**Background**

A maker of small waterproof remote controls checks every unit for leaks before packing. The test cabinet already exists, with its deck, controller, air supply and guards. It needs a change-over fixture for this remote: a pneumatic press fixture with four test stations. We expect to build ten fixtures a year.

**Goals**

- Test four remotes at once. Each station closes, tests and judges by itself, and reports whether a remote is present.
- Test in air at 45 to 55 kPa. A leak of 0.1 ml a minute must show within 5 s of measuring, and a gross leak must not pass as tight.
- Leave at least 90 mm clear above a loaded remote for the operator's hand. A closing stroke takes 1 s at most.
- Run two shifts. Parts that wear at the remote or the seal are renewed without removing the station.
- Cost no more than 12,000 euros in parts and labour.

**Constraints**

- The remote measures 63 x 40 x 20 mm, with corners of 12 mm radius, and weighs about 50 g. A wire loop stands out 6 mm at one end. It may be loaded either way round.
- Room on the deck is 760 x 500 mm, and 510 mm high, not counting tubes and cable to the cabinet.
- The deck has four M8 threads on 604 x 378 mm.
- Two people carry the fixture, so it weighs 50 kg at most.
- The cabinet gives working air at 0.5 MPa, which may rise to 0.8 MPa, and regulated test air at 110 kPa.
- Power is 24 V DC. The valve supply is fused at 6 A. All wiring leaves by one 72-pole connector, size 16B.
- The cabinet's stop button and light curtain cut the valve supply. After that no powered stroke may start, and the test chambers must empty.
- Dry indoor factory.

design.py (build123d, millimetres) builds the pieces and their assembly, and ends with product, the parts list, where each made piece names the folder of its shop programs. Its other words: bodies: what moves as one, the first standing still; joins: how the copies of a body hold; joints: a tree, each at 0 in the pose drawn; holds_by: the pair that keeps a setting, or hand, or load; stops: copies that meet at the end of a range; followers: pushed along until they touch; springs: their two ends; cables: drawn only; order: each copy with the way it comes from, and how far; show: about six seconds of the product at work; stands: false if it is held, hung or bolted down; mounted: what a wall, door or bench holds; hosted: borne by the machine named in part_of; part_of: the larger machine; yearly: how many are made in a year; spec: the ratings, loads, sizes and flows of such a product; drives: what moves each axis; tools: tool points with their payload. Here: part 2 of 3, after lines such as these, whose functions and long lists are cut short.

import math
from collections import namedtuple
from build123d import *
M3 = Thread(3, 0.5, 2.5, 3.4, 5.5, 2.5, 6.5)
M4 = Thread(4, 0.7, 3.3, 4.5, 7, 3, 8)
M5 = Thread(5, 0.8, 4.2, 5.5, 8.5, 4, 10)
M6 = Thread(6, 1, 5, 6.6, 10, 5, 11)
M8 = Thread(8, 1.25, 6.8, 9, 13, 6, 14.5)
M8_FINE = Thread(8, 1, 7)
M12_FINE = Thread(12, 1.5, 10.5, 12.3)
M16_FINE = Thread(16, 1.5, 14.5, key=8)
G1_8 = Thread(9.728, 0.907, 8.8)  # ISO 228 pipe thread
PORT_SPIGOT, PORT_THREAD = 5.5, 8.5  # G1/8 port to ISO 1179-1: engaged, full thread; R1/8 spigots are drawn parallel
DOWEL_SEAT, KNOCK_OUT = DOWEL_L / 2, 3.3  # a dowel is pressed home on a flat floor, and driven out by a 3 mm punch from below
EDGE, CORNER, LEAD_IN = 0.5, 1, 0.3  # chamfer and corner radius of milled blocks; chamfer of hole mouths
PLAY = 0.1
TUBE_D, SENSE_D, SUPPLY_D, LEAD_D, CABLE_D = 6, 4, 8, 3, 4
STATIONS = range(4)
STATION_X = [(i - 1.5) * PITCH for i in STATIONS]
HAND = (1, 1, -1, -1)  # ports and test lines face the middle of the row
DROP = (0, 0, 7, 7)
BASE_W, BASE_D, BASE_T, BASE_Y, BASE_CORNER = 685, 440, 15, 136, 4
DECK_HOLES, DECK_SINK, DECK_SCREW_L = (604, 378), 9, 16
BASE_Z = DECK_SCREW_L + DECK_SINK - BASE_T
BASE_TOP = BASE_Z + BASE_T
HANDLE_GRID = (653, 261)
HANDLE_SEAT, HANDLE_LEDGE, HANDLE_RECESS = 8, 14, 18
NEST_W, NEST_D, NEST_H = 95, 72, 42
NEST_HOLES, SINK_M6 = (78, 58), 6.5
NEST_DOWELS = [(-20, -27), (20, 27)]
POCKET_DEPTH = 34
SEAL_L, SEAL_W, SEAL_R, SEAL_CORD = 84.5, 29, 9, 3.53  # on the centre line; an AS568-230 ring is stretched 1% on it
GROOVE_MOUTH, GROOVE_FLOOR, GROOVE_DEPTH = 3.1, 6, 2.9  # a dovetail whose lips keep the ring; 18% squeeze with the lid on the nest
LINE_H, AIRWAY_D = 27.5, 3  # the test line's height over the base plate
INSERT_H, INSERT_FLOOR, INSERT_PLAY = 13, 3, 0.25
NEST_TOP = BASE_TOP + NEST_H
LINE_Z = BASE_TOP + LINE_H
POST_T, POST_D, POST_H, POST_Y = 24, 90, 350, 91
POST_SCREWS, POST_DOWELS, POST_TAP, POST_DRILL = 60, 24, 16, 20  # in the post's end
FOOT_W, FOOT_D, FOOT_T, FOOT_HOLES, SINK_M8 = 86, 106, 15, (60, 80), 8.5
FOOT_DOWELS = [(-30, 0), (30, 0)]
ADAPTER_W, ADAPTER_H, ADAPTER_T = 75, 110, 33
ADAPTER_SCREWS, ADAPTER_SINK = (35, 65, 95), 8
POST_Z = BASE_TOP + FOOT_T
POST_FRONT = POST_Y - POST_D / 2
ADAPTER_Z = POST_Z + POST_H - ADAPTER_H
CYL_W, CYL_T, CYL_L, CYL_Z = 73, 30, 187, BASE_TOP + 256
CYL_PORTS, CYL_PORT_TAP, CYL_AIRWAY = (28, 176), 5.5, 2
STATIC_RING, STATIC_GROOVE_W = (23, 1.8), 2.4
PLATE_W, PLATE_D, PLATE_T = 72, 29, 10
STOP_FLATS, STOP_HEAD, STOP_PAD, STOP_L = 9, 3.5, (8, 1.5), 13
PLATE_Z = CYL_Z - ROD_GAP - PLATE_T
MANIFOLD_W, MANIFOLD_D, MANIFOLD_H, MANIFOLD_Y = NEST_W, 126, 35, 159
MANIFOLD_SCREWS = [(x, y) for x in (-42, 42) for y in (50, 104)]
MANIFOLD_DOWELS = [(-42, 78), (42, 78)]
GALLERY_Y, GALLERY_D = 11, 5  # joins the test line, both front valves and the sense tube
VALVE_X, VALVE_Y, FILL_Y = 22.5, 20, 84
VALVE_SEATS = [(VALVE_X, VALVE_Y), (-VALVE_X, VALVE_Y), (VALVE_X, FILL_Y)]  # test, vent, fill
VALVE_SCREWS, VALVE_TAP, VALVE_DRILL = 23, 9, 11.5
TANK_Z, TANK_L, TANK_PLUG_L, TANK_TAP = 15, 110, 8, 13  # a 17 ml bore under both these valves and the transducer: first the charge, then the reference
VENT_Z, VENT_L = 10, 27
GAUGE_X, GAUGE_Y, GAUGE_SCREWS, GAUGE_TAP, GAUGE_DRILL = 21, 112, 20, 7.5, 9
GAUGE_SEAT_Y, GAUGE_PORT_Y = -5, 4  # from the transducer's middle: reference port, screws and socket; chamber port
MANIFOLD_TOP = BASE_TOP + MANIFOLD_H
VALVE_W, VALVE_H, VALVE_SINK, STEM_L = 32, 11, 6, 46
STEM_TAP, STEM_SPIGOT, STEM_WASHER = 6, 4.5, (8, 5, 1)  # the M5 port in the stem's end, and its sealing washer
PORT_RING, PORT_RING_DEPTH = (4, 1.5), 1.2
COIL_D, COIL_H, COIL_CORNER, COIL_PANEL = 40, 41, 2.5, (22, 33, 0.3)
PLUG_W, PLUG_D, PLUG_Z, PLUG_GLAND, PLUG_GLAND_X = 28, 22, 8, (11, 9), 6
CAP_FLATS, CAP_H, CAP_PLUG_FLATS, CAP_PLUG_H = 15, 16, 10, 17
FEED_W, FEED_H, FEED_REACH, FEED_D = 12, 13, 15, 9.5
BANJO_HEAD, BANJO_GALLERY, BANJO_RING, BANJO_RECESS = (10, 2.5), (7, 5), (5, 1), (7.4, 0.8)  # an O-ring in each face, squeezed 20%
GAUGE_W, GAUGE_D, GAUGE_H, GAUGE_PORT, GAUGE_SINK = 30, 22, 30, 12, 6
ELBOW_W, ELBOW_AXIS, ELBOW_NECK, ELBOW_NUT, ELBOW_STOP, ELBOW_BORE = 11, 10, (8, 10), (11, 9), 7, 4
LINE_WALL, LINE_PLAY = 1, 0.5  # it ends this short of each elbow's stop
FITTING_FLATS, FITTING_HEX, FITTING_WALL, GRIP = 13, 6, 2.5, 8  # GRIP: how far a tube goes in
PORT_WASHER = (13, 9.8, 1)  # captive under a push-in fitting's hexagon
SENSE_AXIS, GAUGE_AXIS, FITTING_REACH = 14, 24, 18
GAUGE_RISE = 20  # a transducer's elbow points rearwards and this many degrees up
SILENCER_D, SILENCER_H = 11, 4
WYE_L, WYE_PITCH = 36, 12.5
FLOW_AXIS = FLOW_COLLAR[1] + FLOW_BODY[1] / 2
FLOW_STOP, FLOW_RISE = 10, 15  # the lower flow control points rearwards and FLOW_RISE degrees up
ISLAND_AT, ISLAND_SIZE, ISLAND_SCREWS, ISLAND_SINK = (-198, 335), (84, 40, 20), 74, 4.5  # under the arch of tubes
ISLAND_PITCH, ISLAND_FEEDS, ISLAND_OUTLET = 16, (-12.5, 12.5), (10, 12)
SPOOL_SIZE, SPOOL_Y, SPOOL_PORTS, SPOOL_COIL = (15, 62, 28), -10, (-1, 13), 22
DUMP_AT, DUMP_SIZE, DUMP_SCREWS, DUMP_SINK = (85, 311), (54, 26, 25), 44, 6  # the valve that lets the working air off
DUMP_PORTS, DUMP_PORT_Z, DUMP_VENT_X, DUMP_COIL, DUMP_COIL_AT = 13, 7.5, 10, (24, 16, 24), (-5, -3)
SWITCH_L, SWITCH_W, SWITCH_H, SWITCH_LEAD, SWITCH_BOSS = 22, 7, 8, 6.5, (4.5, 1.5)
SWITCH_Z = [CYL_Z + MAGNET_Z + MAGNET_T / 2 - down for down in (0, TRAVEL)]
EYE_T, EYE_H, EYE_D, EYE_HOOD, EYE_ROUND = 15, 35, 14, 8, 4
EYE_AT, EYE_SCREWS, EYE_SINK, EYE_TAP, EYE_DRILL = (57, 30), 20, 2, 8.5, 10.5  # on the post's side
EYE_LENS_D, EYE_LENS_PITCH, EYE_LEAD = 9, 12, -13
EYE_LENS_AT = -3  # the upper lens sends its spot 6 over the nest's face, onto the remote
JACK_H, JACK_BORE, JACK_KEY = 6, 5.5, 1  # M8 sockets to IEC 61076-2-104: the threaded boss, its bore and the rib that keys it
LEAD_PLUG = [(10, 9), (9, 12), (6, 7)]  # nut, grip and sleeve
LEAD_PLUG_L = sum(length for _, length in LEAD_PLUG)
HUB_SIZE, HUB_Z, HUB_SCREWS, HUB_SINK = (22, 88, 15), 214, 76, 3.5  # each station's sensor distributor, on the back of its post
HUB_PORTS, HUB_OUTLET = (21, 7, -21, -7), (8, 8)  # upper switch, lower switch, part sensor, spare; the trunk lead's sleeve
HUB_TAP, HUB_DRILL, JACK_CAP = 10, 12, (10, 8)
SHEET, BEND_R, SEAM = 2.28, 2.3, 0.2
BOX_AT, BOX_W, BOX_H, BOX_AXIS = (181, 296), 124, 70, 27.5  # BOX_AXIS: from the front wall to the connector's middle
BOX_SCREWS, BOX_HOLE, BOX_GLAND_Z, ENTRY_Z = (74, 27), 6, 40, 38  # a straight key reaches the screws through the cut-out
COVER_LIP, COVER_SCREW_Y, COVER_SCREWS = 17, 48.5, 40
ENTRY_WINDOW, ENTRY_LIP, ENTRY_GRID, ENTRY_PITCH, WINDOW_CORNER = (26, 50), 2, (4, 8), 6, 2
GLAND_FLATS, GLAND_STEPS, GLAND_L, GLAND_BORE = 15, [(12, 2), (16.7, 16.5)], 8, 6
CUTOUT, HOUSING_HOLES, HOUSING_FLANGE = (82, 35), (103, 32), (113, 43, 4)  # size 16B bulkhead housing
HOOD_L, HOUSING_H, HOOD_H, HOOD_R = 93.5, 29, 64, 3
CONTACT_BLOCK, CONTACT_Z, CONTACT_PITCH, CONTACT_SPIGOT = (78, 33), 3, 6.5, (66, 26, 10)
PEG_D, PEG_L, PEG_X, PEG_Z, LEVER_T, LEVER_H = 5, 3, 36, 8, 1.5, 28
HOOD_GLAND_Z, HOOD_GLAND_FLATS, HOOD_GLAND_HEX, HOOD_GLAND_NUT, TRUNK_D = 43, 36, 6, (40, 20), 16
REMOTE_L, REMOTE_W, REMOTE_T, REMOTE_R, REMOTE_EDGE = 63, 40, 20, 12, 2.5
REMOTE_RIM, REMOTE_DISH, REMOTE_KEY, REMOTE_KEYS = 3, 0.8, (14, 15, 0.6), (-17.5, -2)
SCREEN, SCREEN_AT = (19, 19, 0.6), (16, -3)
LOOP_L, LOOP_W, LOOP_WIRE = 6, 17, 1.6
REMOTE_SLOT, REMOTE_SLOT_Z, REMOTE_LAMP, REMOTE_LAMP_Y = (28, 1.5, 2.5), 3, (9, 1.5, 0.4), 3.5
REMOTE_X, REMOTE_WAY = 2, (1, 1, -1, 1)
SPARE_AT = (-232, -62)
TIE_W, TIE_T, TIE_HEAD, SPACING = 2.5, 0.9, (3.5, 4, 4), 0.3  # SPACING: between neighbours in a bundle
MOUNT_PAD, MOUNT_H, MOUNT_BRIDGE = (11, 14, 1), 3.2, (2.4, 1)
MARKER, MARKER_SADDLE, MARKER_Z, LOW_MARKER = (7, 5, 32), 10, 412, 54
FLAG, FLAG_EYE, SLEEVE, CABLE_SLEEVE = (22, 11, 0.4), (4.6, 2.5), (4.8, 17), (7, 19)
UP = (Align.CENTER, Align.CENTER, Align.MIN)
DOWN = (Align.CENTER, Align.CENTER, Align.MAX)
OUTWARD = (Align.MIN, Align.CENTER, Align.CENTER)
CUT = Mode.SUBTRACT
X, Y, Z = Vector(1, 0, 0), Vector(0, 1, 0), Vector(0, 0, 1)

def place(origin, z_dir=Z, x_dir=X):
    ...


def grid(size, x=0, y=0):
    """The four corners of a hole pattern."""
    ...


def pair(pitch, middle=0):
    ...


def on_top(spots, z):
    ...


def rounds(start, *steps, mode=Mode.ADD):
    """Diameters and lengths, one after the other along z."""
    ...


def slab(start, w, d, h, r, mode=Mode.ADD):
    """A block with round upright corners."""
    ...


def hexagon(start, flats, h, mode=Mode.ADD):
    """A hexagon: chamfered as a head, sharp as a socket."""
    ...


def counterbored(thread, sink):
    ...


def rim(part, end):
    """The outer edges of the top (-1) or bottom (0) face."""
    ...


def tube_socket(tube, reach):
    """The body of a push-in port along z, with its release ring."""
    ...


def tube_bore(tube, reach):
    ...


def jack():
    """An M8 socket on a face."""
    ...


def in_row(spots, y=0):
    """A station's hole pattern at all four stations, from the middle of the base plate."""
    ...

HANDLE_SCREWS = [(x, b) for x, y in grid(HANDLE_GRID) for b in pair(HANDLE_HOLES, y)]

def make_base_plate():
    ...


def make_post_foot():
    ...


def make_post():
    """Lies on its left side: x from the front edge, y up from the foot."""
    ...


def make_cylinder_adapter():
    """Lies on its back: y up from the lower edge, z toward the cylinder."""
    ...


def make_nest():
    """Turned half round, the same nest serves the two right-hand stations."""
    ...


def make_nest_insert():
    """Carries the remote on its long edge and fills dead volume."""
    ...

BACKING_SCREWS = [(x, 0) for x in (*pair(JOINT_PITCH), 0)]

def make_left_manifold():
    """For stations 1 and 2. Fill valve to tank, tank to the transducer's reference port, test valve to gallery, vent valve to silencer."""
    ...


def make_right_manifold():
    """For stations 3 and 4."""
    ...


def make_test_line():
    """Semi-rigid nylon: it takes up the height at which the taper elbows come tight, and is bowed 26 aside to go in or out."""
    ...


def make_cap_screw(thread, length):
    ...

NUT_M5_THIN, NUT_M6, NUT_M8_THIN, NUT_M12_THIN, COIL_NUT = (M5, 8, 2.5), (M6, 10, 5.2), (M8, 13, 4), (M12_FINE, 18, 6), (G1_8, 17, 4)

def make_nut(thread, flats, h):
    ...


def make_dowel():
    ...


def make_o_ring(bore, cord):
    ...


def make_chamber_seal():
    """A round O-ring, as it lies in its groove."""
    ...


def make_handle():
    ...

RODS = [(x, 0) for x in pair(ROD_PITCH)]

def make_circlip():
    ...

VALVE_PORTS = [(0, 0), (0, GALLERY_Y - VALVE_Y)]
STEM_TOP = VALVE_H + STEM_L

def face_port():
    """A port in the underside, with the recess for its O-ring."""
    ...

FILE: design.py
def make_valve_body(ways):
    """Flange body and plunger tube. With three ways, the middle port is open to the top one at rest, and to the front one when the coil is on.
    With two, the middle port is open to the front one at rest."""
    with BuildPart() as valve:
        slab(0, VALVE_W, VALVE_W, VALVE_H, CORNER)
        with on_top([(x, 0) for x in pair(VALVE_SCREWS)], VALVE_H):
            counterbored(M4, VALVE_SINK)
        rounds(VALVE_H, (G1_8.d, STEM_L))
        with Locations(*VALVE_PORTS):
            face_port()
        if ways == 3:
            rounds(STEM_TOP - STEM_TAP - GRIP, (AIRWAY_D, GRIP), (M5.d, STEM_TAP), mode=CUT)
    return valve.part


PLUG_Y = COIL_D - VALVE_W / 2 + PLUG_D / 2
PLUG_TOP = PLUG_Z + PLUG_W + PLUG_GLAND[1]


def make_valve_coil():
    """With its plug at the back."""
    with BuildPart() as coil:
        with Locations((0, (COIL_D - VALVE_W) / 2)):
            slab(0, VALVE_W, COIL_D, COIL_H, COIL_CORNER)
        fillet(rim(coil, -1), CORNER)
        with Locations(place((0, -VALVE_W / 2, COIL_H / 2), Y)):
            slab(0, *COIL_PANEL, CORNER, CUT)
        with Locations((0, PLUG_Y)):
            slab(PLUG_Z, PLUG_W, PLUG_D, PLUG_W, COIL_CORNER)
            with Locations((PLUG_GLAND_X, 0)):
                rounds(PLUG_Z + PLUG_W, PLUG_GLAND)
        Hole(G1_8.d / 2 + PLAY)
    return coil.part


WASHER_T = STEM_WASHER[2]
BANJO_L = FEED_H + STEM_SPIGOT


def make_valve_cap():
    """Comes tight on its washer, clear of the coil nut; its plug shuts the valve's third port."""
    with BuildPart() as cap:
        hexagon(0, CAP_FLATS, CAP_H)
        rounds(-WASHER_T - STEM_SPIGOT, (M5.d, WASHER_T + STEM_SPIGOT))
        rounds(CAP_H, (G1_8.d, CAP_PLUG_H / 2))
        hexagon(CAP_H + 3, CAP_PLUG_FLATS, CAP_PLUG_H - 3)
        rounds(-WASHER_T - STEM_SPIGOT, (CYL_AIRWAY, CAP_H), mode=CUT)
    return cap.part


def make_feed_fitting(ways):
    """A brass push-in banjo, as elbow or tee: it is turned toward its tube, and then clamped on the stem's end by the hollow bolt."""
    with BuildPart() as fitting:
        slab(0, FEED_W, FEED_W, FEED_H, CORNER)
        for way in ways:
            with Locations(place((0, 0, FEED_H / 2), way * X, Y)):
                rounds(0, (FEED_D, FEED_REACH))
        for way in ways:
            with Locations(place((0, 0, FEED_H / 2), way * X, Y)):
                tube_bore(TUBE_D, FEED_REACH)
        Hole(M5.d / 2 + PLAY)
        rounds((FEED_H - BANJO_GALLERY[1]) / 2, BANJO_GALLERY, mode=CUT)
        for start in (0, FEED_H - BANJO_RECESS[1]):
            rounds(start, BANJO_RECESS, mode=CUT)
    return fitting.part


def make_banjo_bolt():
    """z from the face under its head."""
    with BuildPart() as bolt:
        hexagon(0, *BANJO_HEAD)
        rounds(-BANJO_L, (M5.d, BANJO_L))
        rounds(-BANJO_L, (CYL_AIRWAY + EDGE, BANJO_L - AIRWAY_D), mode=CUT)
        with Locations(place((0, 0, -FEED_H / 2), X, Y)):
            Hole(CYL_AIRWAY / 2)
    return bolt.part


def make_test_elbow():
    """Brass compression elbow with its nut."""
    with BuildPart() as elbow:
        rounds(-PORT_SPIGOT, (G1_8.d, PORT_SPIGOT + 1))
        slab(1, ELBOW_W, ELBOW_W, ELBOW_AXIS + ELBOW_W / 2 - 1, EDGE)
        with Locations(place((0, 0, ELBOW_AXIS), X, Y)):
            rounds(0, ELBOW_NECK)
            hexagon(ELBOW_NECK[1], *ELBOW_NUT)
            rounds(0, (ELBOW_BORE, ELBOW_STOP), (TUBE_D, 2 * ELBOW_W), mode=CUT)
            with Locations((0, 0, ELBOW_NECK[1] + ELBOW_NUT[1])):
                Cone(TUBE_D / 2, TUBE_D / 2 + EDGE, EDGE, align=DOWN, mode=CUT)
        rounds(-PORT_SPIGOT, (ELBOW_BORE + EDGE, PORT_SPIGOT + ELBOW_AXIS + AIRWAY_D), mode=CUT)
    return elbow.part


def port_stud(washer=PORT_WASHER[2]):
    rounds(-PORT_SPIGOT, (G1_8.d, PORT_SPIGOT + washer))
    hexagon(washer, FITTING_FLATS, FITTING_HEX - washer)


def make_push_in_elbow(tube, axis):
    body = tube + 2 * FITTING_WALL
    with BuildPart() as elbow:
        port_stud()
        rounds(FITTING_HEX, (body + 1, axis + body / 2 + 1 - FITTING_HEX))
        fillet(rim(elbow, -1), FITTING_WALL)
        with Locations(place((0, 0, axis), X, Y)):
            tube_socket(tube, FITTING_REACH)
            tube_bore(tube, FITTING_REACH)
        rounds(-PORT_SPIGOT, (ELBOW_BORE + EDGE, PORT_SPIGOT + axis + AIRWAY_D), mode=CUT)
    return elbow.part


def make_push_in_stud():
    with BuildPart() as stud:
        port_stud()
        tube_socket(SENSE_D, FITTING_REACH)
        tube_bore(SENSE_D, FITTING_REACH)
        Hole(SENSE_D / 2 - 1)
    return stud.part


def make_wye():
    """z from the two inlets to the outlet."""
    with BuildPart() as wye:
        with Locations(*[place((x, 0, WYE_L / 2), -Z) for x in pair(WYE_PITCH)], (0, 0, WYE_L / 2)):
            tube_socket(TUBE_D, WYE_L / 2)
        with BuildSketch(Plane.XY.offset(WYE_L / 2)):
            SlotCenterToCenter(WYE_PITCH, WYE_PITCH)
        extrude(amount=TUBE_D - 1, both=True)
        with Locations(*[place((x, 0, WYE_L / 2), -Z) for x in pair(WYE_PITCH)], (0, 0, WYE_L / 2)):
            tube_bore(TUBE_D, WYE_L / 2)
        with Locations((0, 0, WYE_L / 2)):
            Box(WYE_PITCH + TUBE_D, TUBE_D - 1, TUBE_D - 1, mode=CUT)
    return wye.part


def make_silencer():
    with BuildPart() as silencer:
        port_stud(washer=0)
        rounds(FITTING_HEX, (SILENCER_D, SILENCER_H))
        fillet(rim(silencer, -1), FITTING_WALL)
        rounds(-PORT_SPIGOT, (GALLERY_D, PORT_SPIGOT + FITTING_HEX + 2), mode=CUT)
    return silencer.part


def make_tank_plug():
    with BuildPart() as plug:
        rounds(-TANK_PLUG_L, (M16_FINE.d, TANK_PLUG_L))
        chamfer(rim(plug, 0), CORNER)
        hexagon(-TANK_PLUG_L / 2, M16_FINE.key, TANK_PLUG_L, CUT)
    return plug.part


GAUGE_HOLES = [(x, GAUGE_SEAT_Y) for x in pair(GAUGE_SCREWS)]
GAUGE_INLET, GAUGE_JACK = place((GAUGE_W / 2, GAUGE_PORT_Y, GAUGE_PORT), X, Y), Pos(0, GAUGE_SEAT_Y, GAUGE_H)


def make_transducer():
    """Reference port underneath, on the tank; chamber port toward +x; socket on top."""
    with BuildPart() as gauge:
        slab(0, GAUGE_W, GAUGE_D, GAUGE_H, CORNER)
        chamfer(rim(gauge, -1), EDGE)
        with on_top(GAUGE_HOLES, GAUGE_H):
            counterbored(M3, GAUGE_SINK)
        with Locations((0, GAUGE_SEAT_Y)):
            face_port()
        with Locations(GAUGE_INLET):
            Hole(G1_8.d / 2, PORT_THREAD)
        with Locations(GAUGE_JACK):
            jack()
    return gauge.part


def supply_socket():
    rounds(0, (SUPPLY_D + 4, GRIP))
    rounds(0, (SUPPLY_D + PLAY, GRIP), mode=CUT)


DUMP_VENT = place((DUMP_VENT_X, DUMP_SIZE[1] / 2, DUMP_SIZE[2] / 2), Y)
DUMP_JACK = Pos(*DUMP_COIL_AT, DUMP_SIZE[2] + DUMP_COIL[2])


def make_dump_valve():
    """Outlet and inlet at the left end, exhaust at the back. Without current it shuts the inlet and opens the outlet to the exhaust."""
    length, _, h = DUMP_SIZE
    with BuildPart() as valve:
        slab(0, *DUMP_SIZE, CORNER)
        with on_top([(x, 0) for x in pair(DUMP_SCREWS)], h):
            counterbored(M4, DUMP_SINK)
        with Locations(*[place((-length / 2, y, DUMP_PORT_Z), -X, Y) for y in pair(DUMP_PORTS)]):
            supply_socket()
        with Locations(DUMP_VENT):
            Hole(G1_8.d / 2, PORT_THREAD)
        with Locations(DUMP_COIL_AT):
            slab(h, *DUMP_COIL, COIL_CORNER)
        with Locations(DUMP_JACK):
            jack()
    return valve.part


def make_island_base():
    """Both exhausts at the left end; the supply and the multi-core lead at the right."""
    length, _, h = ISLAND_SIZE
    with BuildPart() as base:
        slab(0, *ISLAND_SIZE, CORNER)
        with on_top([(x, 0) for x in pair(ISLAND_SCREWS)], h):
            counterbored(M4, ISLAND_SINK)
        with Locations(*[place((-length / 2, y, h / 2), -X, Y) for y in ISLAND_FEEDS], place((length / 2, ISLAND_FEEDS[0], h / 2), X, Y)):
            supply_socket()
        with Locations(place((length / 2, *ISLAND_OUTLET), X, Y)):
            rounds(0, (2 * GLAND_BORE, GRIP))
    return base.part


def make_island_valve():
    """A 5/3 spool valve, sprung to the middle, where it exhausts both working ports. Both solenoids in front, the ports on top."""
    w, length, h = SPOOL_SIZE
    with BuildPart() as valve:
        with Locations((0, SPOOL_Y)):
            slab(0, *SPOOL_SIZE, CORNER)
        with Locations((0, SPOOL_Y - length / 2 + SPOOL_COIL, h)):
            Box(w, CORNER, 2 * CORNER, mode=CUT)
        with on_top([(0, y) for y in SPOOL_PORTS], h):
            tube_socket(TUBE_D, GRIP)
            rounds(0, (TUBE_D + PLAY, GRIP), mode=CUT)
    return valve.part


# ================================================================ bought: part sensor and connector
def make_sensor_body():
    """Lies on the post's side: x rearwards, y up."""
    with BuildPart() as body:
        slab(0, EYE_D, EYE_H, EYE_T, EDGE)
        with on_top([(0, y) for y in pair(EYE_SCREWS)], EYE_T):
            counterbored(M3, EYE_SINK)
    return body.part


def make_sensor_hood():
    """The dark filter in front of sender and receiver."""
    with BuildPart() as hood:
        with Locations((-(EYE_D + EYE_HOOD) / 2, 0)):
            Box(EYE_HOOD, EYE_H, EYE_T, align=UP)
        fillet(hood.edges().filter_by(Axis.Z).group_by(Axis.X)[0], EYE_ROUND)
        with Locations(*[place((-EYE_D / 2 - EYE_HOOD, y, EYE_T / 2), -X, Y) for y in pair(EYE_LENS_PITCH, EYE_LENS_AT)]):
            Hole(EYE_LENS_D / 2, LEAD_IN)
    return hood.part


def make_sensor_distributor():
    """z out of the post's back, y up; the trunk lead leaves at the lower end."""
    _, length, h = HUB_SIZE
    with BuildPart() as hub:
        slab(0, *HUB_SIZE, COIL_CORNER)
        chamfer(rim(hub, -1), CORNER)
        with on_top([(0, y) for y in pair(HUB_SCREWS)], h):
            counterbored(M3, HUB_SINK)
        with on_top([(0, y) for y in HUB_PORTS], h):
            jack()
        with Locations(place((0, -length / 2, h / 2), -Y)):
            rounds(0, HUB_OUTLET)
    return hub.part


def make_lead_plug():
    """Moulded on its lead; z from the face that carries the socket."""
    with BuildPart() as plug:
        rounds(0, *LEAD_PLUG)
        chamfer(rim(plug, 0) + rim(plug, -1), EDGE)
        rounds(0, (M8_FINE.d, JACK_H), mode=CUT)
        rounds(CORNER, (JACK_BORE - 2 * PLAY, JACK_H))
        with Locations((JACK_BORE / 2, 0)):
            Box(JACK_KEY + 2 * PLAY, JACK_KEY + 2 * PLAY, JACK_H, align=UP, mode=CUT)
    return plug.part


def make_socket_cap():
    with BuildPart() as cap:
        rounds(0, JACK_CAP)
        chamfer(rim(cap, -1), EDGE)
        rounds(0, (M8_FINE.d, JACK_H), mode=CUT)
    return cap.part


def make_cable_entry():
    """A membrane plate that snaps into its window; z out of the wall."""
    w, h = ENTRY_WINDOW
    with BuildPart() as entry:
        slab(0, w + 2 * ENTRY_LIP, h + 2 * ENTRY_LIP, ENTRY_LIP, WINDOW_CORNER + ENTRY_LIP)
        slab(-SHEET, w, h, SHEET, WINDOW_CORNER)
        slab(-SHEET - ENTRY_LIP, w + 2 * EDGE, h + 2 * EDGE, ENTRY_LIP, WINDOW_CORNER + EDGE)
        with GridLocations(ENTRY_PITCH, ENTRY_PITCH, *ENTRY_GRID):
            Hole(CABLE_D / 2 + PLAY)
    return entry.part


def make_gland():
    with BuildPart() as gland:
        rounds(-GLAND_L, (M12_FINE.d, GLAND_L))
        hexagon(0, GLAND_FLATS, STOP_HEAD)
        rounds(STOP_HEAD, *GLAND_STEPS)
        fillet(rim(gland, -1), FITTING_WALL)
        Hole(GLAND_BORE / 2 + PLAY)
    return gland.part


HOOD_W = HOUSING_FLANGE[1]


def lever_pegs(z):
    with Locations(*[place((x, side * HOOD_W / 2, z), side * Y) for x in pair(2 * PEG_X) for side in (-1, 1)]):
        rounds(0, (PEG_D, PEG_L))


def make_connector_housing():
    with BuildPart() as housing:
        slab(0, *HOUSING_FLANGE, HOOD_R)
        slab(0, HOOD_L, HOOD_W, HOUSING_H, HOOD_R)
        lever_pegs(HOUSING_H - PEG_Z)
        slab(0, *CONTACT_BLOCK, HOUSING_H, CORNER, CUT)
        with Locations(*grid(HOUSING_HOLES)):
            Hole(M4.clear / 2)
    return housing.part


def make_socket_insert():
    with BuildPart() as insert:
        slab(CONTACT_Z, *CONTACT_BLOCK, HOUSING_H - CONTACT_Z, CORNER)
        slab(HOUSING_H - CONTACT_SPIGOT[2], *CONTACT_SPIGOT, CORNER, CUT)
    return insert.part


def make_plug_insert():
    w, d, h = CONTACT_SPIGOT
    with BuildPart() as insert:
        slab(0, *CONTACT_BLOCK, h, CORNER)
        slab(EDGE - h, w - 2 * PLAY, d - 2 * PLAY, h, CORNER)
    return insert.part


def make_connector_hood():
    with BuildPart() as hood:
        slab(0, HOOD_L, HOOD_W, HOOD_H, HOOD_R)
        fillet(rim(hood, -1), CORNER)
        lever_pegs(PEG_Z)
        slab(0, *CONTACT_BLOCK, HOOD_H - HOOD_R, CORNER, CUT)
        with Locations(place((HOOD_L / 2, 0, HOOD_GLAND_Z), X, Y)):
            Hole(TRUNK_D / 2 + CORNER, TRUNK_D)
    return hood.part


def make_hood_gland():
    with BuildPart() as gland:
        hexagon(0, HOOD_GLAND_FLATS, HOOD_GLAND_HEX)
        rounds(HOOD_GLAND_HEX, (HOOD_GLAND_FLATS - 4, HOOD_GLAND_HEX), HOOD_GLAND_NUT)
        fillet(rim(gland, -1), HOOD_GLAND_HEX + 2)
        hexagon(2 * HOOD_GLAND_HEX - 1, HOOD_GLAND_NUT[0] + 1, 2 * HOOD_GLAND_HEX)
        Hole(TRUNK_D / 2 + PLAY)
    return gland.part


def make_connector_latch():
    """A bail that hooks the pegs of hood and housing together; z from the joint between them."""
    reach = HOOD_L / 2 - PEG_X + PEG_D
    with BuildPart() as latch:
        with Locations((HOOD_L / 2 + LEVER_T - (reach + LEVER_T) / 2, 0)):
            Box(reach + LEVER_T, HOOD_W + 2 * (LEVER_T + PLAY), LEVER_H)
        Box(HOOD_L + 2 * PLAY, HOOD_W + 2 * PLAY, LEVER_H, mode=CUT)
        with BuildSketch(Plane.XZ):
            with Locations(*[(PEG_X - PEG_D, z) for z in pair(2 * PEG_Z)]):
                SlotCenterToCenter(2 * PEG_D, PEG_D)
        extrude(amount=HOOD_W, both=True, mode=CUT)
    return latch.part


# ================================================================ bought: the work, ties and markers
def make_remote():
    """Face up."""
    with BuildPart() as remote:
        slab(0, REMOTE_L, REMOTE_W, REMOTE_T, REMOTE_R)
        fillet(rim(remote, -1) + rim(remote, 0), REMOTE_EDGE)
        floor = REMOTE_T - REMOTE_DISH
        slab(floor, REMOTE_L - 2 * REMOTE_RIM, REMOTE_W - 2 * REMOTE_RIM, REMOTE_DISH, REMOTE_R - REMOTE_RIM, CUT)
        with Locations(*[(x, -REMOTE_KEY[1] / 2 + 1) for x in REMOTE_KEYS]):
            slab(floor, *REMOTE_KEY, REMOTE_RIM)
        with Locations((REMOTE_KEYS[0], REMOTE_LAMP_Y)):
            slab(floor - REMOTE_LAMP[2], *REMOTE_LAMP, EDGE, CUT)
        with on_top([(0, y) for y in pair(REMOTE_W - REMOTE_SLOT[1])], REMOTE_SLOT_Z):
            Box(*REMOTE_SLOT, mode=CUT)
    return remote.part


def make_remote_screen():
    with BuildPart() as screen:
        with Locations(SCREEN_AT):
            slab(REMOTE_T - REMOTE_DISH, *SCREEN, REMOTE_RIM)
    return screen.part


def make_remote_loop():
    end = -REMOTE_L / 2
    bow, w = end - LOOP_L + LOOP_WIRE / 2, (LOOP_W - REMOTE_RIM) / 2
    with BuildPart() as loop:
        with BuildLine(Plane.XY.offset(REMOTE_T / 3)):
            FilletPolyline((end, -w), (bow, -w), (bow, w), (end, w), radius=LOOP_WIRE)
        with BuildSketch(Plane((end, -w, REMOTE_T / 3), Y, X)):
            Circle(LOOP_WIRE / 2)
        sweep()
    return loop.part


def make_tie(d, across=1, deep=1, mount=False):
    """A cable tie closed round across x deep cables of diameter d, which run along z; on a mount it also takes in the bridge."""
    bridge = (MOUNT_BRIDGE[1] + PLAY) * mount
    w, h = across * (d + SPACING) + bridge - SPACING * (not mount), deep * (d + SPACING) - SPACING
    r = PLAY if mount else d / 2 - PLAY
    with BuildPart() as tie:
        with Locations((-bridge / 2, 0)):
            slab(-TIE_W / 2, w + 2 * TIE_T, h + 2 * TIE_T, TIE_W, r + TIE_T)
            with Locations(((w + TIE_HEAD[0] + TIE_T) / 2, 0)):
                Box(*TIE_HEAD)
            slab(-TIE_W, w, h, 2 * TIE_W, r, CUT)
    return tie.part


def tie_bridge(length):
    Box(MOUNT_H, MOUNT_BRIDGE[0], length, align=OUTWARD)
    with Locations((MOUNT_PAD[2], 0, 0)):
        Box(MOUNT_H - MOUNT_PAD[2] - MOUNT_BRIDGE[1], MOUNT_PAD[0], TIE_W + 2 * PLAY, align=OUTWARD, mode=CUT)


def make_tie_mount():
    """Self-adhesive; x out of the wall, z along the cable."""
    w, h, t = MOUNT_PAD
    with BuildPart() as mount:
        Box(t, w, h, align=OUTWARD)
        tie_bridge(h / 2)
    return mount.part


def make_tube_marker():
    """A clear label holder; like a mount, it has a bridge for its tie, and the tube lies along z at x = MOUNT_H."""
    with BuildPart() as marker:
        with Locations((MOUNT_PAD[2] - MARKER[0] / 2, 0)):
            Box(*MARKER)
        fillet(marker.edges(), CORNER)
        tie_bridge(MARKER_SADDLE)
    return marker.part


def make_lead_flag():
    """The maker's tag on a switch lead along z."""
    length, h, t = FLAG
    with BuildPart() as flag:
        rounds(-FLAG_EYE[1] / 2, FLAG_EYE)
        with Locations((0, -FLAG_EYE[0] / 2)):
            Box(h, t, length)
        Hole(LEAD_D / 2 + 2 * PLAY)
    return flag.part


# ================================================================ tubes and leads
def run(d, finish, *corners):
    """A tube or lead through straight runs, bent to three diameters at each corner, or to a corner's fourth number."""
    points = [Vector(*tuple(c)[:3]) for c in corners]
    ways = [(b - a).normalized() for a, b in zip(points, points[1:])]
    through = [(points[0], ways[0])]
    for corner, point, before, after in zip(corners[1:], points[1:], ways, ways[1:]):
        radius = corner[3] if len(tuple(corner)) > 3 else 3.2 * d
        back = radius * math.tan(math.radians(before.get_angle(after)) / 2)
        through += [(point - before * back, before), (point + after * back, after)]
    through.append((points[-1], ways[-1]))
    apart = [here for here, last in zip(through, [None, *through]) if last is None or (here[0] - last[0]).length > EDGE]
    return {"d": d, "finish": finish, "through": [["frame", [round(v, 2) for v in p], [round(v, 4) for v in w]] for p, w in apart]}


ORANGE, BLUE, WHITE, GREY, DARK, BLACK = "#ff4a1e plastic", "#1c78c8 plastic", "#f0f0ee plastic", "#b4b6b8 plastic", "#5a5c5e plastic", "black rubber"
TUBE_PITCH, LEAD_PITCH, CABLE_PITCH = (d + SPACING for d in (TUBE_D, LEAD_D, CABLE_D))
FLOW_X = CYL_W / 2 + FLOW_AXIS
LOW_PORT, TOP_PORT = (CYL_Z + z for z in CYL_PORTS)
LOW_WAY = Vector(0, math.cos(math.radians(FLOW_RISE)), math.sin(math.radians(FLOW_RISE)))
PAIR_JOIN, PAIR_TOP, PAIR_Y, PAIR_MOUNT_Z, PAIR_KNEE = 72, 324, 127, 95, 72  # where a cylinder's two tubes meet, turn down, are tied and leave the post
PAIR_X = POST_T / 2 + MOUNT_H + TUBE_PITCH / 2
GUTTER_Y, GUTTER_TOP = POST_Y + FOOT_D / 2 + 4.3, POST_Z + 1  # between feet and manifolds, under the test lines
LANE_X, LANE_TURN, LANE_SLANT, RISER_Y = -171, 245, 0.36, 290  # between manifolds 1 and 2, then up
BUNDLE_TIES, GUTTER_TIES, SUPPLY_TIES, LOOM_TIES, HARNESS_TIES = (200, 235), (-7, 127), (-19, 18), (-14, 36), (-160, -17, 209)
POST_TIES = [[PAIR_MOUNT_Z]] * 3 + [[PAIR_MOUNT_Z, 180]]  # the last station's tubes are tied twice
ARCH_Z, ARCH_STEP = 138, 8  # station 1 has the leftmost valve and the highest arch
SPOOL_X = [ISLAND_AT[0] + (i - 1.5) * ISLAND_PITCH for i in STATIONS]
SPOOL_Z = BASE_TOP + ISLAND_SIZE[2]


def pair_corners(i, k):
    """From the cylinder to the foot of the post: k is 0 for the blue tube, which lifts, and 1 for the orange one."""
    x, hand = STATION_X[i], HAND[i]
    port = Vector(x + hand * FLOW_X, 0, LOW_PORT)
    meet = port + LOW_WAY * PAIR_JOIN + Z * k * TUBE_PITCH
    start = [Vector(port.X, 0, z) for z in (TOP_PORT - FLOW_STOP, *pair(MARKER_SADDLE, MARKER_Z)[::-1], meet.Z - 1)] if k else [port + LOW_WAY * out for out in (FLOW_STOP, LOW_MARKER)]
    down = x + hand * (PAIR_X + k * TUBE_PITCH)
    top = Vector(down - hand * k * TUBE_PITCH / 2, PAIR_Y + k * TUBE_PITCH, PAIR_TOP + k * TUBE_PITCH)
    straighten = [Vector(down, PAIR_Y, 2 * PAIR_MOUNT_Z)] * k
    return [*start, meet, top, *straighten, Vector(down, PAIR_Y, PAIR_KNEE + k * CABLE_D)]


def cylinder_tube(i, k):
    x, lane = STATION_X[i], k + 2 * (i > 0)
    tier = (1, 2, 1, 0)[i]
    y, z = GUTTER_Y + k * TUBE_PITCH, BASE_TOP + MOUNT_H + (tier + 0.5) * TUBE_PITCH
    along, rise = LANE_X + lane * TUBE_PITCH, RISER_Y + i * TUBE_PITCH
    gutter = [
        [(along, PAIR_Y + GRIP, z)],
        [(x + PAIR_X + k * TUBE_PITCH, y, z), (along, y, z)],
        *[[(x - FOOT_W / 2 - TUBE_D - k * 2, y, GUTTER_TOP), (x - FOOT_W, y, z), (along, y, z)]] * 2,
    ][i]
    riser = along + LANE_SLANT * (rise - LANE_TURN)
    port = Vector(SPOOL_X[i], ISLAND_AT[1] + SPOOL_PORTS[k], SPOOL_Z + SPOOL_SIZE[2])
    apex, half = ARCH_Z - i * ARCH_STEP + k * TUBE_D, math.hypot(port.X - riser, port.Y - rise) / 2
    arch = [(along, LANE_TURN, z), (riser, rise, z), (riser, rise, apex, half), (port.X, port.Y, apex, half), port]
    return run(TUBE_D, (BLUE, ORANGE)[k], *pair_corners(i, k), *gutter, *arch)


SENSE_RISE, SENSE_TURN, SENSE_IN = 235, 262, 30  # where a sense tube starts to rise; at the left it then slants in behind the transducer
GAUGE_WAY = Vector(0, math.cos(math.radians(GAUGE_RISE)), math.sin(math.radians(GAUGE_RISE)))

def sense_tube(i):
    """From the gallery to the transducer's right side."""
    side, inlet = STATION_X[i] - HAND[i] * (MANIFOLD_W / 2 + SENSE_AXIS), (gauge_place(i) * GAUGE_INLET).position
    start = [(side, MANIFOLD_Y + GALLERY_Y + FITTING_REACH - GRIP, LINE_Z), (side, SENSE_RISE, LINE_Z)]
    if HAND[i] < 0:
        return run(SENSE_D, ORANGE, *start, (side, inlet.Y, inlet.Z), inlet + X * (FITTING_REACH - GRIP))
    bend, end = (inlet + X * GAUGE_AXIS + GAUGE_WAY * out for out in (FITTING_REACH + 3.5 * SENSE_D, FITTING_REACH - GRIP))
    return run(SENSE_D, ORANGE, *start, (side, SENSE_TURN, inlet.Z), (side + SENSE_IN, bend.Y, bend.Z), bend, end)


COIL_Z = MANIFOLD_TOP + VALVE_H
FEED_Y, FEED_Z = MANIFOLD_Y + FILL_Y, MANIFOLD_TOP + STEM_TOP + FEED_H / 2
WYES = [place((-126, FEED_Y, 156), (1, 0, -1), Y), place((105, FEED_Y + WYE_PITCH / 2, FEED_Z), X, Y)]
DROPPERS = [[(-193, 480), (-191, 300), (-178, 208)], [(-14, 480), (-15, 300), (-5, 210), (25, 150), (60, FEED_Z)]]  # x, z of the two tubes from the instrument
SWEEP = 80


def test_air_tubes():
    def feed(i, way, out=0):
        return Vector(STATION_X[i] + HAND[i] * VALVE_X + way * (FEED_REACH - GRIP + out), FEED_Y, FEED_Z)

    def wye(k, side, along):
        return (WYES[k] * Pos(side * WYE_PITCH / 2, 0, along)).position

    lead_out = wye(0, 0, WYE_L - GRIP)
    return [
        *[run(TUBE_D, WHITE, *[(x, wye(k, 1, 0).Y, z, SWEEP if z > FEED_Z else SWEEP / 2) for x, z in DROPPERS[k]], wye(k, 1, GRIP)) for k in (0, 1)],
        run(TUBE_D, WHITE, wye(0, -1, GRIP), wye(0, -1, -21), feed(0, 1, 18), feed(0, 1)),
        run(TUBE_D, WHITE, lead_out, (lead_out.X + lead_out.Z - FEED_Z, FEED_Y, FEED_Z), feed(1, -1)),
        run(TUBE_D, WHITE, feed(1, 1), feed(2, -1)),
        run(TUBE_D, WHITE, feed(2, 1), wye(1, -1, GRIP)),
        run(TUBE_D, WHITE, wye(1, 0, WYE_L - GRIP), wye(1, 0, WYE_L + GRIP), feed(3, -1, 2 * GRIP), feed(3, -1)),
    ]


DUCT_X, DUCT_Y, DUCT_Z, DUCT_BENDS = -425, 385, 70, (-272, -310)  # the cabinet's duct at the rear left
SUPPLY_PITCH = SUPPLY_D + SPACING
SUPPLY_BENDS, SUPPLY_Z = (-45, -95, -130), 39  # behind manifold 2 the supply crosses over the island's lead


def to_duct(k):
    back, up = DUCT_Y + k * (SUPPLY_D + 1), DUCT_X - (k != 1) * (SUPPLY_D + 1)
    low = BASE_TOP + ISLAND_SIZE[2] / 2 - (k != 1) * (SUPPLY_D + 1)
    return [(DUCT_BENDS[1] + k * TUBE_D, back, low), (up, back, low), (up, back, DUCT_Z)]


def exhaust_tube(k):
    x, y, z = ISLAND_AT[0] - ISLAND_SIZE[0] / 2, ISLAND_AT[1] + ISLAND_FEEDS[k], BASE_TOP + ISLAND_SIZE[2] / 2
    return run(SUPPLY_D, (ORANGE, BLUE)[k], (x, y, z), (DUCT_BENDS[0] + k * TUBE_D, y, z), *to_duct(k))


def supply_tube(k):
    """From the dump valve: k is 0 for its outlet, to the island, and 1 for its inlet, from the duct."""
    port = Vector(DUMP_AT[0] - DUMP_SIZE[0] / 2, pair(DUMP_PORTS, DUMP_AT[1])[k], BASE_TOP + DUMP_PORT_Z)
    tied = [(x, pair(SUPPLY_PITCH, DUMP_AT[1])[k], BASE_TOP + MOUNT_H + SUPPLY_PITCH / 2) for x in (SUPPLY_TIES[1] + GRIP, SUPPLY_BENDS[1 - k])]
    island = Vector(ISLAND_AT[0] + ISLAND_SIZE[0] / 2, ISLAND_AT[1] + ISLAND_FEEDS[0], BASE_TOP + ISLAND_SIZE[2] / 2)
    end = [(SUPPLY_BENDS[1], to_duct(2)[0][1], SUPPLY_Z), *to_duct(2)] if k else [(SUPPLY_BENDS[2], island.Y, island.Z), island]
    return run(SUPPLY_D, ORANGE, port, port - X * 2 * GRIP, *tied, *end)


BOX_Y, BOX_Z, BOX_TOP = BOX_AT[1] + BOX_AXIS, BASE_TOP + BOX_H / 2, BASE_TOP + BOX_H
LOOM_Y, LOOM_Z, LOOM_X, LOOM_DIP = 148, 62, 276, (195, 235)  # the loom passes over the last sense elbow and then dips under its tube
HARNESS_Y, HARNESS_Z, HARNESS_X, HARNESS_DIP = MANIFOLD_Y + VALVE_Y + PLUG_Y, 162, 293, 248  # it drops inside the rear deck screw, which a straight key reaches
LEAD_Y, LEAD_MOUNTS, LEAD_TUCK, LEAD_SWING = 9, (388, 290), (62, 264), 20
POST_BACK = POST_Y + POST_D / 2
LOOP_R, LOOP_TURN = 10, [(0, 55), (0, 55), (0, 40), (65, 65)]  # the spare length at each switch as a round loop, and how far it is turned rearwards
LOOP_OUT = {(0, 0): 14}  # a loop that stands further from its switch
LOOP_TAIL, LOOP_TIES, LOOP_FLAG = 28, (90, 0), -100  # ties and tag by their angle above the loop's outer side
LEAD_X = CYL_W / 2 + MOUNT_H + LEAD_PITCH / 2


def into_box(x, column, row):
    """Through the entry plate and up to the socket's contacts."""
    y = BOX_Y + (column - (ENTRY_GRID[0] - 1) / 2) * ENTRY_PITCH
    tier = row - (ENTRY_GRID[1] - 1) / 2
    z, contact = BASE_TOP + ENTRY_Z + tier * ENTRY_PITCH, BOX_AT[0] + tier * CONTACT_PITCH
    return [(x, y, z), (contact, y, z), (contact, y, BOX_TOP + CONTACT_Z)]


def hub_place(i):
    return place((STATION_X[i], POST_BACK, HUB_Z), Y, -X)


def hub_jack(i, k):
    """k: upper switch, lower switch, part sensor, spare."""
    return hub_place(i) * Pos(0, HUB_PORTS[k], HUB_SIZE[2])


def into_plug(socket):
    """The last corner of a lead, and the end of its plug's sleeve."""
    return [(socket * Pos(0, 0, LEAD_PLUG_L + out)).position for out in (3.5 * CABLE_D, 0)]


def trunk_lead(i):
    """From a station's distributor down the post's back, along the manifolds' fronts and round the last one."""
    lane, tier = 1 - i // 2, i % 2
    start = (hub_place(i) * Pos(0, -HUB_SIZE[1] / 2 - HUB_OUTLET[1], HUB_SIZE[2] / 2)).position
    y, z, side = LOOM_Y + lane * CABLE_PITCH, LOOM_Z + tier * CABLE_PITCH, LOOM_X + (1 - lane) * CABLE_PITCH
    entry = into_box(side, 2 - lane, tier)
    along = [(x, y, z) for x in (start.X + TUBE_D, *[edge for tie in LOOM_TIES if tie > start.X for edge in pair(TIE_W, tie)], side)]
    return run(CABLE_D, BLACK, start, (start.X, start.Y, PAIR_MOUNT_Z), *along, (side, LOOM_DIP[0], z), (side, LOOM_DIP[1], entry[0][2]), *entry)


def switch_place(i, k):
    """k: 0 the upper switch, 1 the lower."""
    return place((STATION_X[i] - HAND[i] * CYL_W / 2, 0, SWITCH_Z[k]), -HAND[i] * X, HAND[i] * Z)


def lead_loop(i, k):
    """The middle of a lead's loop, and the level direction in which the loop stands."""
    turn = math.radians(LOOP_TURN[i][k])
    out = Vector(-HAND[i] * math.cos(turn), math.sin(turn), 0)
    bend = (switch_place(i, k) * Pos(SWITCH_LEAD, 0, SWITCH_H + GRIP)).position
    return bend + out * LOOP_OUT.get((i, k), TUBE_D) - Z * LOOP_R, out


def loop_corners(i, k):
    """A turn and a quarter, and the tail that carries the sleeve."""
    middle, out = lead_loop(i, k)
    rear = Z.cross(out) * -HAND[i]
    square = [(1, 1, 0), (1, -1, 0), (-1, -1, 0.5), (-1, 1, 1), (1, 1, 1), (1, -0.45, 1)]
    corners = [middle + (out * a + Z * b) * LOOP_R + rear * c * LEAD_PITCH for a, b, c in square]
    tail = Vector(STATION_X[i] - HAND[i] * (LEAD_X + k * LEAD_PITCH), LEAD_Y, LEAD_MOUNTS[1] + MOUNT_PAD[1] / 2 - 1 if k else corners[-1].Z - LOOP_TAIL)
    return corners, tail


def switch_lead(i, k):
    x, hand = STATION_X[i], HAND[i]
    middle, out = lead_loop(i, k)
    corners, tail = loop_corners(i, k)
    start = [(switch_place(i, k) * Pos(SWITCH_LEAD, 0, SWITCH_H + SWITCH_BOSS[1])).position] + [middle + Z * LOOP_R - out * TUBE_D] * bool(LOOP_TURN[i][k])
    behind, knee = LEAD_TUCK
    turn, end = into_plug(hub_jack(i, k))
    near = x - hand * (LEAD_SWING + k * LEAD_PITCH)
    tuck = [(tail.X, LEAD_Y, knee + GRIP), (tail.X, behind, knee), (near, POST_BACK, end.Z), (near, turn.Y, end.Z)]
    return run(LEAD_D, DARK, *start, *corners, tail, *tuck, turn, end)


EYE_SWING, EYE_RISE, EYE_CLIMB = 42, (26, 28), (7, 153, 100, 160)  # a sensor's lead swings out round the tubes, and climbs between post and valves


def sensor_corners(i):
    start = Vector(STATION_X[i] + (POST_T + EYE_T) / 2, POST_FRONT + EYE_AT[0] + EYE_D / 2, POST_Z + EYE_AT[1] + EYE_LEAD)
    out = Vector(STATION_X[i] + EYE_SWING, start.Y + 10, start.Z)
    return [start, start + Y * 10, out, out + Vector(0, *EYE_RISE)]


def sensor_lead(i):
    aside, y, low, high = EYE_CLIMB
    turn, end = into_plug(hub_jack(i, 2))
    return run(LEAD_D, BLACK, *sensor_corners(i), *[(STATION_X[i] + aside, y, z) for z in (low, high)], (turn.X, turn.Y, high + TUBE_D), turn, end)


def on_manifold(i, x, y, z=MANIFOLD_TOP):
    return Pos(STATION_X[i] + HAND[i] * x, MANIFOLD_Y + y, z)


def coil_place(i, k):
    """k: test, vent, fill. The fill valve's plug points outwards."""
    return on_manifold(i, *VALVE_SEATS[k], COIL_Z) * Rot(Z=90 * HAND[i] * (k == 2))


def gauge_place(i):
    return on_manifold(i, GAUGE_X, GAUGE_Y)


HARNESS_LANES = [(1, 0, 0, 1), (2, 3, 2, 3), (0, 1, 1, 0), (3, 2, 3, 2)]  # so that no cable crosses another as it joins


def harness_lane(row, lane):
    return HARNESS_Y + (lane - 1.5) * CABLE_PITCH, HARNESS_Z + (1.5 - row) * CABLE_PITCH


HARNESS_SLANT, HARNESS_ROW = (22, 24), 3  # a test valve's cable slants up into the bundle; the bundle's lowest row in the entry plate


def harness_start(i, k):
    """k: the three valves, then the transducer. Each station fills a quarter of the bundle."""
    row, lane = 2 * (i // 2) + (k < 2), HARNESS_LANES[i][k]
    y, z = harness_lane(row, lane)
    start = (coil_place(i, k) * Pos(PLUG_GLAND_X, PLUG_Y, PLUG_TOP) if k < 3 else gauge_place(i) * GAUGE_JACK * Pos(0, 0, LEAD_PLUG_L)).position
    (along, up), above = HARNESS_SLANT, Vector(start.X, start.Y, z)
    bend, reach = [(above - Z * up, along), (start + Z * GRIP, GRIP), (above, PLUG_D), (above, PLUG_D)][k]
    return row, lane, [start, bend, Vector(start.X + reach, y, z)]


def harness_cable(i, k):
    row, lane, corners = harness_start(i, k)
    (x, y, z), side = corners[-1], HARNESS_X - lane * CABLE_PITCH
    ties = [(tie, y, z) for tie in HARNESS_TIES[:2] if tie > x + 2 * GRIP]
    return run(CABLE_D, GREY, *corners, *ties, (side, y, z), (side, HARNESS_DIP - row * 2, z), *into_box(side, 3 - row, HARNESS_ROW + lane))


DUMP_LEAD = (290, 104, 88, 259)  # between the manifolds and the box: its y, where it starts to come down, to that z, and where it turns rearwards


def dump_lead():
    y, near, z, side = DUMP_LEAD
    turn, end = into_plug(Pos(*DUMP_AT, BASE_TOP) * DUMP_JACK)
    return run(CABLE_D, BLACK, end, turn, (near, y, turn.Z), (BOX_AT[0], y, z), (side, y, z), *into_box(side, 1, ENTRY_GRID[1] - 1))


ISLAND_LEAD_Y, ISLAND_LEAD_BENDS = 352, (-130, -95, 40, 80)


def island_lead():
    x, y, z = ISLAND_AT[0] + ISLAND_SIZE[0] / 2 + GRIP, ISLAND_AT[1] + ISLAND_OUTLET[0], BASE_TOP + ISLAND_OUTLET[1]
    floor, gland = BASE_TOP + GLAND_BORE / 2 + PLAY, BASE_TOP + BOX_GLAND_Z
    bends = [(a, *b) for a, b in zip(ISLAND_LEAD_BENDS, ((y, z), (ISLAND_LEAD_Y, floor), (ISLAND_LEAD_Y, floor), (BOX_Y, gland)))]
    contact = BOX_AT[0] - (ENTRY_GRID[1] + 1) / 2 * CONTACT_PITCH
    return run(GLAND_BORE, BLACK, (x, y, z), *bends, (contact, BOX_Y, gland), (contact, BOX_Y, BOX_TOP + CONTACT_Z))


def tie_round_pair(i):
    """Where the orange tube joins the blue one."""
    (a, b), (c, d) = pair_corners(i, 0)[2:4], pair_corners(i, 1)[4:6]
    blue, orange, way = a + (b - a) * 0.2, c + (d - c) * 0.2, (b - a).normalized()
    return place((blue + orange) / 2, way, way.cross((orange - blue).cross(way)))


def midway(a, b, length):
    """For a sleeve of that length on a lead's straight run."""
    way = (b - a).normalized()
    return place((a + b) / 2 - way * length / 2, way, way.cross(Y))


def sleeve_place(i, k):
    corners, tail = loop_corners(i, k)
    return midway(corners[-1], tail, SLEEVE[1])


def loop_place(i, k, angle, layer):
    """On a lead's loop: z along the lead, x out of the loop, y rearwards."""
    middle, out = lead_loop(i, k)
    rear = Z.cross(out) * -HAND[i]
    spoke = out * math.cos(math.radians(angle)) + Z * math.sin(math.radians(angle))
    return place(middle + spoke * LOOP_R + rear * layer * LEAD_PITCH, spoke.cross(rear), spoke)


# ================================================================ the assembly
def at_stations(where):
    """where(i): the places of a piece at station i, from that station's middle."""
    return [Pos(STATION_X[i], 0, 0) * spot for i in STATIONS for spot in where(i)]


def turned(i):
    return Rot(Z=90 - 90 * HAND[i])


def in_cylinder(z, moves=False):
    return at_stations(lambda i: [Pos(x, y, CYL_Z + z - moves * DROP[i]) for x, y in RODS])


def in_head(spots, z, flip=False):
    return at_stations(lambda i: [place((x, y, z - DROP[i]), -Z if flip else Z) for x, y in spots])


def in_each(spots, y, z, flip=False):
    return at_stations(lambda i: [place((a, y + b, z), -Z if flip else Z) for a, b in spots])


def on_base(spots, z):
    return [Pos(x, y + BASE_Y, z) for x, y in spots]


if __name__ == "__main__":
    MIDDLE, JOINTS, SWITCHES = [(0, 0)], BACKING_SCREWS[:2], [(i, k) for i in STATIONS for k in (0, 1)]
    screw = {size: make_cap_screw(*size) for size in [(M3, 8), (M3, 20), (M3, 30), (M4, 10), (M4, 12), (M4, 25), (M4, 30), (M4, 35), (M5, 12), (M5, 45), (M6, 12), (M6, 16), (M6, 20), (M6, 35), (M6, 45), (M8, 16), (M8, 20)]}
    dowel, static_ring, circlip = make_dowel(), make_o_ring(*STATIC_RING), make_circlip()
    post_side = at_stations(lambda i: [place((-POST_T / 2, POST_FRONT, POST_Z), X, Y)])
    eyes = [spot * Pos(*EYE_AT, POST_T) for spot in post_side]
    adapters = at_stations(lambda i: [place((0, CYL_T / 2 + ADAPTER_T, ADAPTER_Z), -Y)])
    keepers = at_stations(lambda i: [place((0, PLATE_D / 2, PLATE_Z + PLATE_T / 2 - DROP[i]), Y, -X)])
    flow_controls = at_stations(lambda i: [place((HAND[i] * CYL_W / 2, 0, z), HAND[i] * X, way) for z, way in ((TOP_PORT, -Z), (LOW_PORT, LOW_WAY))])
    valves, three_way, two_way = ([on_manifold(i, *seat) for i in STATIONS for seat in seats] for seats in (VALVE_SEATS, VALVE_SEATS[::2], VALVE_SEATS[1:2]))
    test_stems, feeds = ([on_manifold(i, *VALVE_SEATS[k], MANIFOLD_TOP + STEM_TOP) * turned(i) for i in STATIONS] for k in (0, 2))
    gauge_ports = [gauge_place(i) * GAUGE_INLET * Rot(Z=GAUGE_RISE) for i in STATIONS]
    sense_ports = [on_manifold(i, -MANIFOLD_W / 2, GALLERY_Y, LINE_Z) * place((0, 0, 0), -HAND[i] * X, Y) for i in STATIONS]
    dump = Pos(*DUMP_AT, BASE_TOP)
    jacks = [hub_jack(i, k) for i in STATIONS for k in range(3)] + [gauge_place(i) * GAUGE_JACK for i in STATIONS] + [dump * DUMP_JACK]
    port_ring = make_o_ring(*PORT_RING)
    box = Pos(*BOX_AT, BOX_Z)
    housing = Pos(BOX_AT[0], BOX_Y, BOX_TOP)
    hood = housing * Pos(0, 0, HOUSING_H)
    box_gland = place((BOX_AT[0] - BOX_W / 2, BOX_Y, BASE_TOP + BOX_GLAND_Z), -X, Y)
    cover_screws = [box * place((side * BOX_W / 2, COVER_SCREW_Y, z), side * X, Y) for side in (-1, 1) for z in pair(COVER_SCREWS)]
    remotes = at_stations(lambda i: [place((REMOTE_WAY[i] * REMOTE_X, REMOTE_T / 2, NEST_TOP - POCKET_DEPTH + INSERT_FLOOR + REMOTE_W / 2), -Y, REMOTE_WAY[i] * X)]) + [Pos(*SPARE_AT, BASE_TOP)]
    markers = at_stations(lambda i: [place((HAND[i] * FLOW_X, 0, MARKER_Z), Z, -HAND[i] * X), place(Vector(HAND[i] * FLOW_X, 0, LOW_PORT) + LOW_WAY * LOW_MARKER, LOW_WAY, -HAND[i] * X)])
    lead_mounts = at_stations(lambda i: [place((-HAND[i] * CYL_W / 2, LEAD_Y, z), Z, -HAND[i] * X) for z in LEAD_MOUNTS])
    post_mounts = at_stations(lambda i: [place((HAND[i] * POST_T / 2, PAIR_Y, z), Z, HAND[i] * X) for z in POST_TIES[i]])
    floor_mounts = [place((LANE_X + 1.5 * TUBE_PITCH, y, BASE_TOP), Y, Z) for y in BUNDLE_TIES] + [place((x, GUTTER_Y + TUBE_PITCH / 2, BASE_TOP), X, Z) for x in GUTTER_TIES]
    floor_mounts += [place((x, DUMP_AT[1], BASE_TOP), X, Z) for x in SUPPLY_TIES]

    def many(piece, spots):
        return [spot * piece for spot in spots]

    assembly = Compound(children=[
        Pos(0, BASE_Y, BASE_Z) * make_base_plate(),  # Base plate-1
        *many(screw[M8, DECK_SCREW_L], on_base(grid(DECK_HOLES), BASE_TOP - DECK_SINK)),  # Deck screw
        *many(make_handle(), on_base(grid(HANDLE_GRID), BASE_TOP)),  # Handle
        *many(screw[M6, 20], on_base(HANDLE_SCREWS, BASE_TOP + HANDLE_SEAT)),  # Handle screw
        *many(dowel, on_base(in_row(NEST_DOWELS), BASE_TOP - DOWEL_SEAT)),  # Nest dowel
        *many(dowel, on_base(in_row(FOOT_DOWELS, POST_Y), BASE_TOP - DOWEL_SEAT)),  # Foot dowel
        *many(dowel, on_base(in_row(MANIFOLD_DOWELS, MANIFOLD_Y), BASE_TOP - DOWEL_SEAT)),  # Manifold dowel
        *many(make_post_foot(), in_each(MIDDLE, POST_Y, BASE_TOP)),  # Post foot
        *many(screw[M8, 20], in_each(grid(FOOT_HOLES), POST_Y, POST_Z - SINK_M8)),  # Foot screw
        *many(dowel, in_each([(0, y) for y in pair(POST_DOWELS)], POST_Y, POST_Z - DOWEL_SEAT)),  # Post dowel
        *many(make_post(), post_side),  # Post
        *many(screw[M8, 20], in_each([(0, y) for y in pair(POST_SCREWS)], POST_Y, BASE_TOP + SINK_M8, True)),  # Post screw
        *many(make_cylinder_adapter(), adapters),  # Cylinder adapter
        *many(screw[M6, 35], [spot * Pos(0, y, ADAPTER_T - ADAPTER_SINK) for spot in adapters for y in ADAPTER_SCREWS]),  # Adapter screw
        *many(make_sensor_body(), eyes),  # Part sensor
        *many(make_sensor_hood(), eyes),  # Part sensor filter
        *many(screw[M3, 20], [spot * Pos(0, y, EYE_T - EYE_SINK) for spot in eyes for y in pair(EYE_SCREWS)]),  # Sensor screw
        *many(make_sensor_distributor(), [hub_place(i) for i in STATIONS]),  # Sensor distributor
        *many(screw[M3, 20], [hub_place(i) * Pos(0, y, HUB_SIZE[2] - HUB_SINK) for i in STATIONS for y in pair(HUB_SCREWS)]),  # Distributor screw
        *many(make_lead_plug(), jacks),  # Lead plug
        *many(make_socket_cap(), [hub_jack(i, 3) for i in STATIONS]),  # Socket cap
        *many(make_nest(), at_stations(lambda i: [Pos(0, 0, BASE_TOP) * turned(i)])),  # Nest
        *many(screw[M6, 45], in_each(grid(NEST_HOLES), 0, NEST_TOP - SINK_M6)),  # Nest screw
        *many(make_nest_insert(), in_each(MIDDLE, 0, NEST_TOP - POCKET_DEPTH)),  # Nest insert
        *many(make_chamber_seal(), in_each(MIDDLE, 0, NEST_TOP - GROOVE_DEPTH + SEAL_CORD / 2)),  # Chamber seal
        *many(make_test_elbow(), at_stations(lambda i: [place((HAND[i] * NEST_W / 2, y, LINE_Z), HAND[i] * X, way) for y, way in ((0, Y), (MANIFOLD_Y + GALLERY_Y, -Y))])),  # Test elbow
        *many(make_test_line(), at_stations(lambda i: [place((HAND[i] * (NEST_W / 2 + ELBOW_AXIS), ELBOW_STOP + LINE_PLAY, LINE_Z), Y)])),  # Test line
        *many(make_left_manifold(), in_each(MIDDLE, MANIFOLD_Y, BASE_TOP)[:2]),  # Left manifold
        *many(make_right_manifold(), in_each(MIDDLE, MANIFOLD_Y, BASE_TOP)[2:]),  # Right manifold
        *many(screw[M5, 45], in_each(MANIFOLD_SCREWS, MANIFOLD_Y, MANIFOLD_TOP)),  # Manifold screw
        *many(make_tank_plug(), [on_manifold(i, VALVE_X, MANIFOLD_D, BASE_TOP + TANK_Z) * Rot(X=-90) for i in STATIONS]),  # Tank plug
        *many(make_silencer(), [on_manifold(i, -MANIFOLD_W / 2, VALVE_Y, BASE_TOP + VENT_Z) * Rot(Y=-90 * HAND[i]) for i in STATIONS] + [dump * DUMP_VENT]),  # Silencer
        *many(make_push_in_elbow(SENSE_D, SENSE_AXIS), sense_ports),  # Sense elbow
        *many(make_valve_body(3), three_way),  # Test valve
        *many(port_ring, [spot * Pos(x, y, PORT_RING_DEPTH / 2) for spot in three_way for x, y in VALVE_PORTS]),  # Valve port seal
        *many(make_valve_body(2), two_way),  # Vent valve
        *many(port_ring, [spot * Pos(x, y, PORT_RING_DEPTH / 2) for spot in two_way for x, y in VALVE_PORTS]),  # Vent port seal
        *many(screw[M4, 12], [spot * Pos(x, 0, VALVE_H - VALVE_SINK) for spot in valves for x in pair(VALVE_SCREWS)]),  # Valve screw
        *many(make_valve_coil(), [coil_place(i, k) for i in STATIONS for k in range(3)]),  # Valve coil
        *many(make_nut(*COIL_NUT), [spot * Pos(0, 0, VALVE_H + COIL_H) for spot in valves]),  # Coil nut
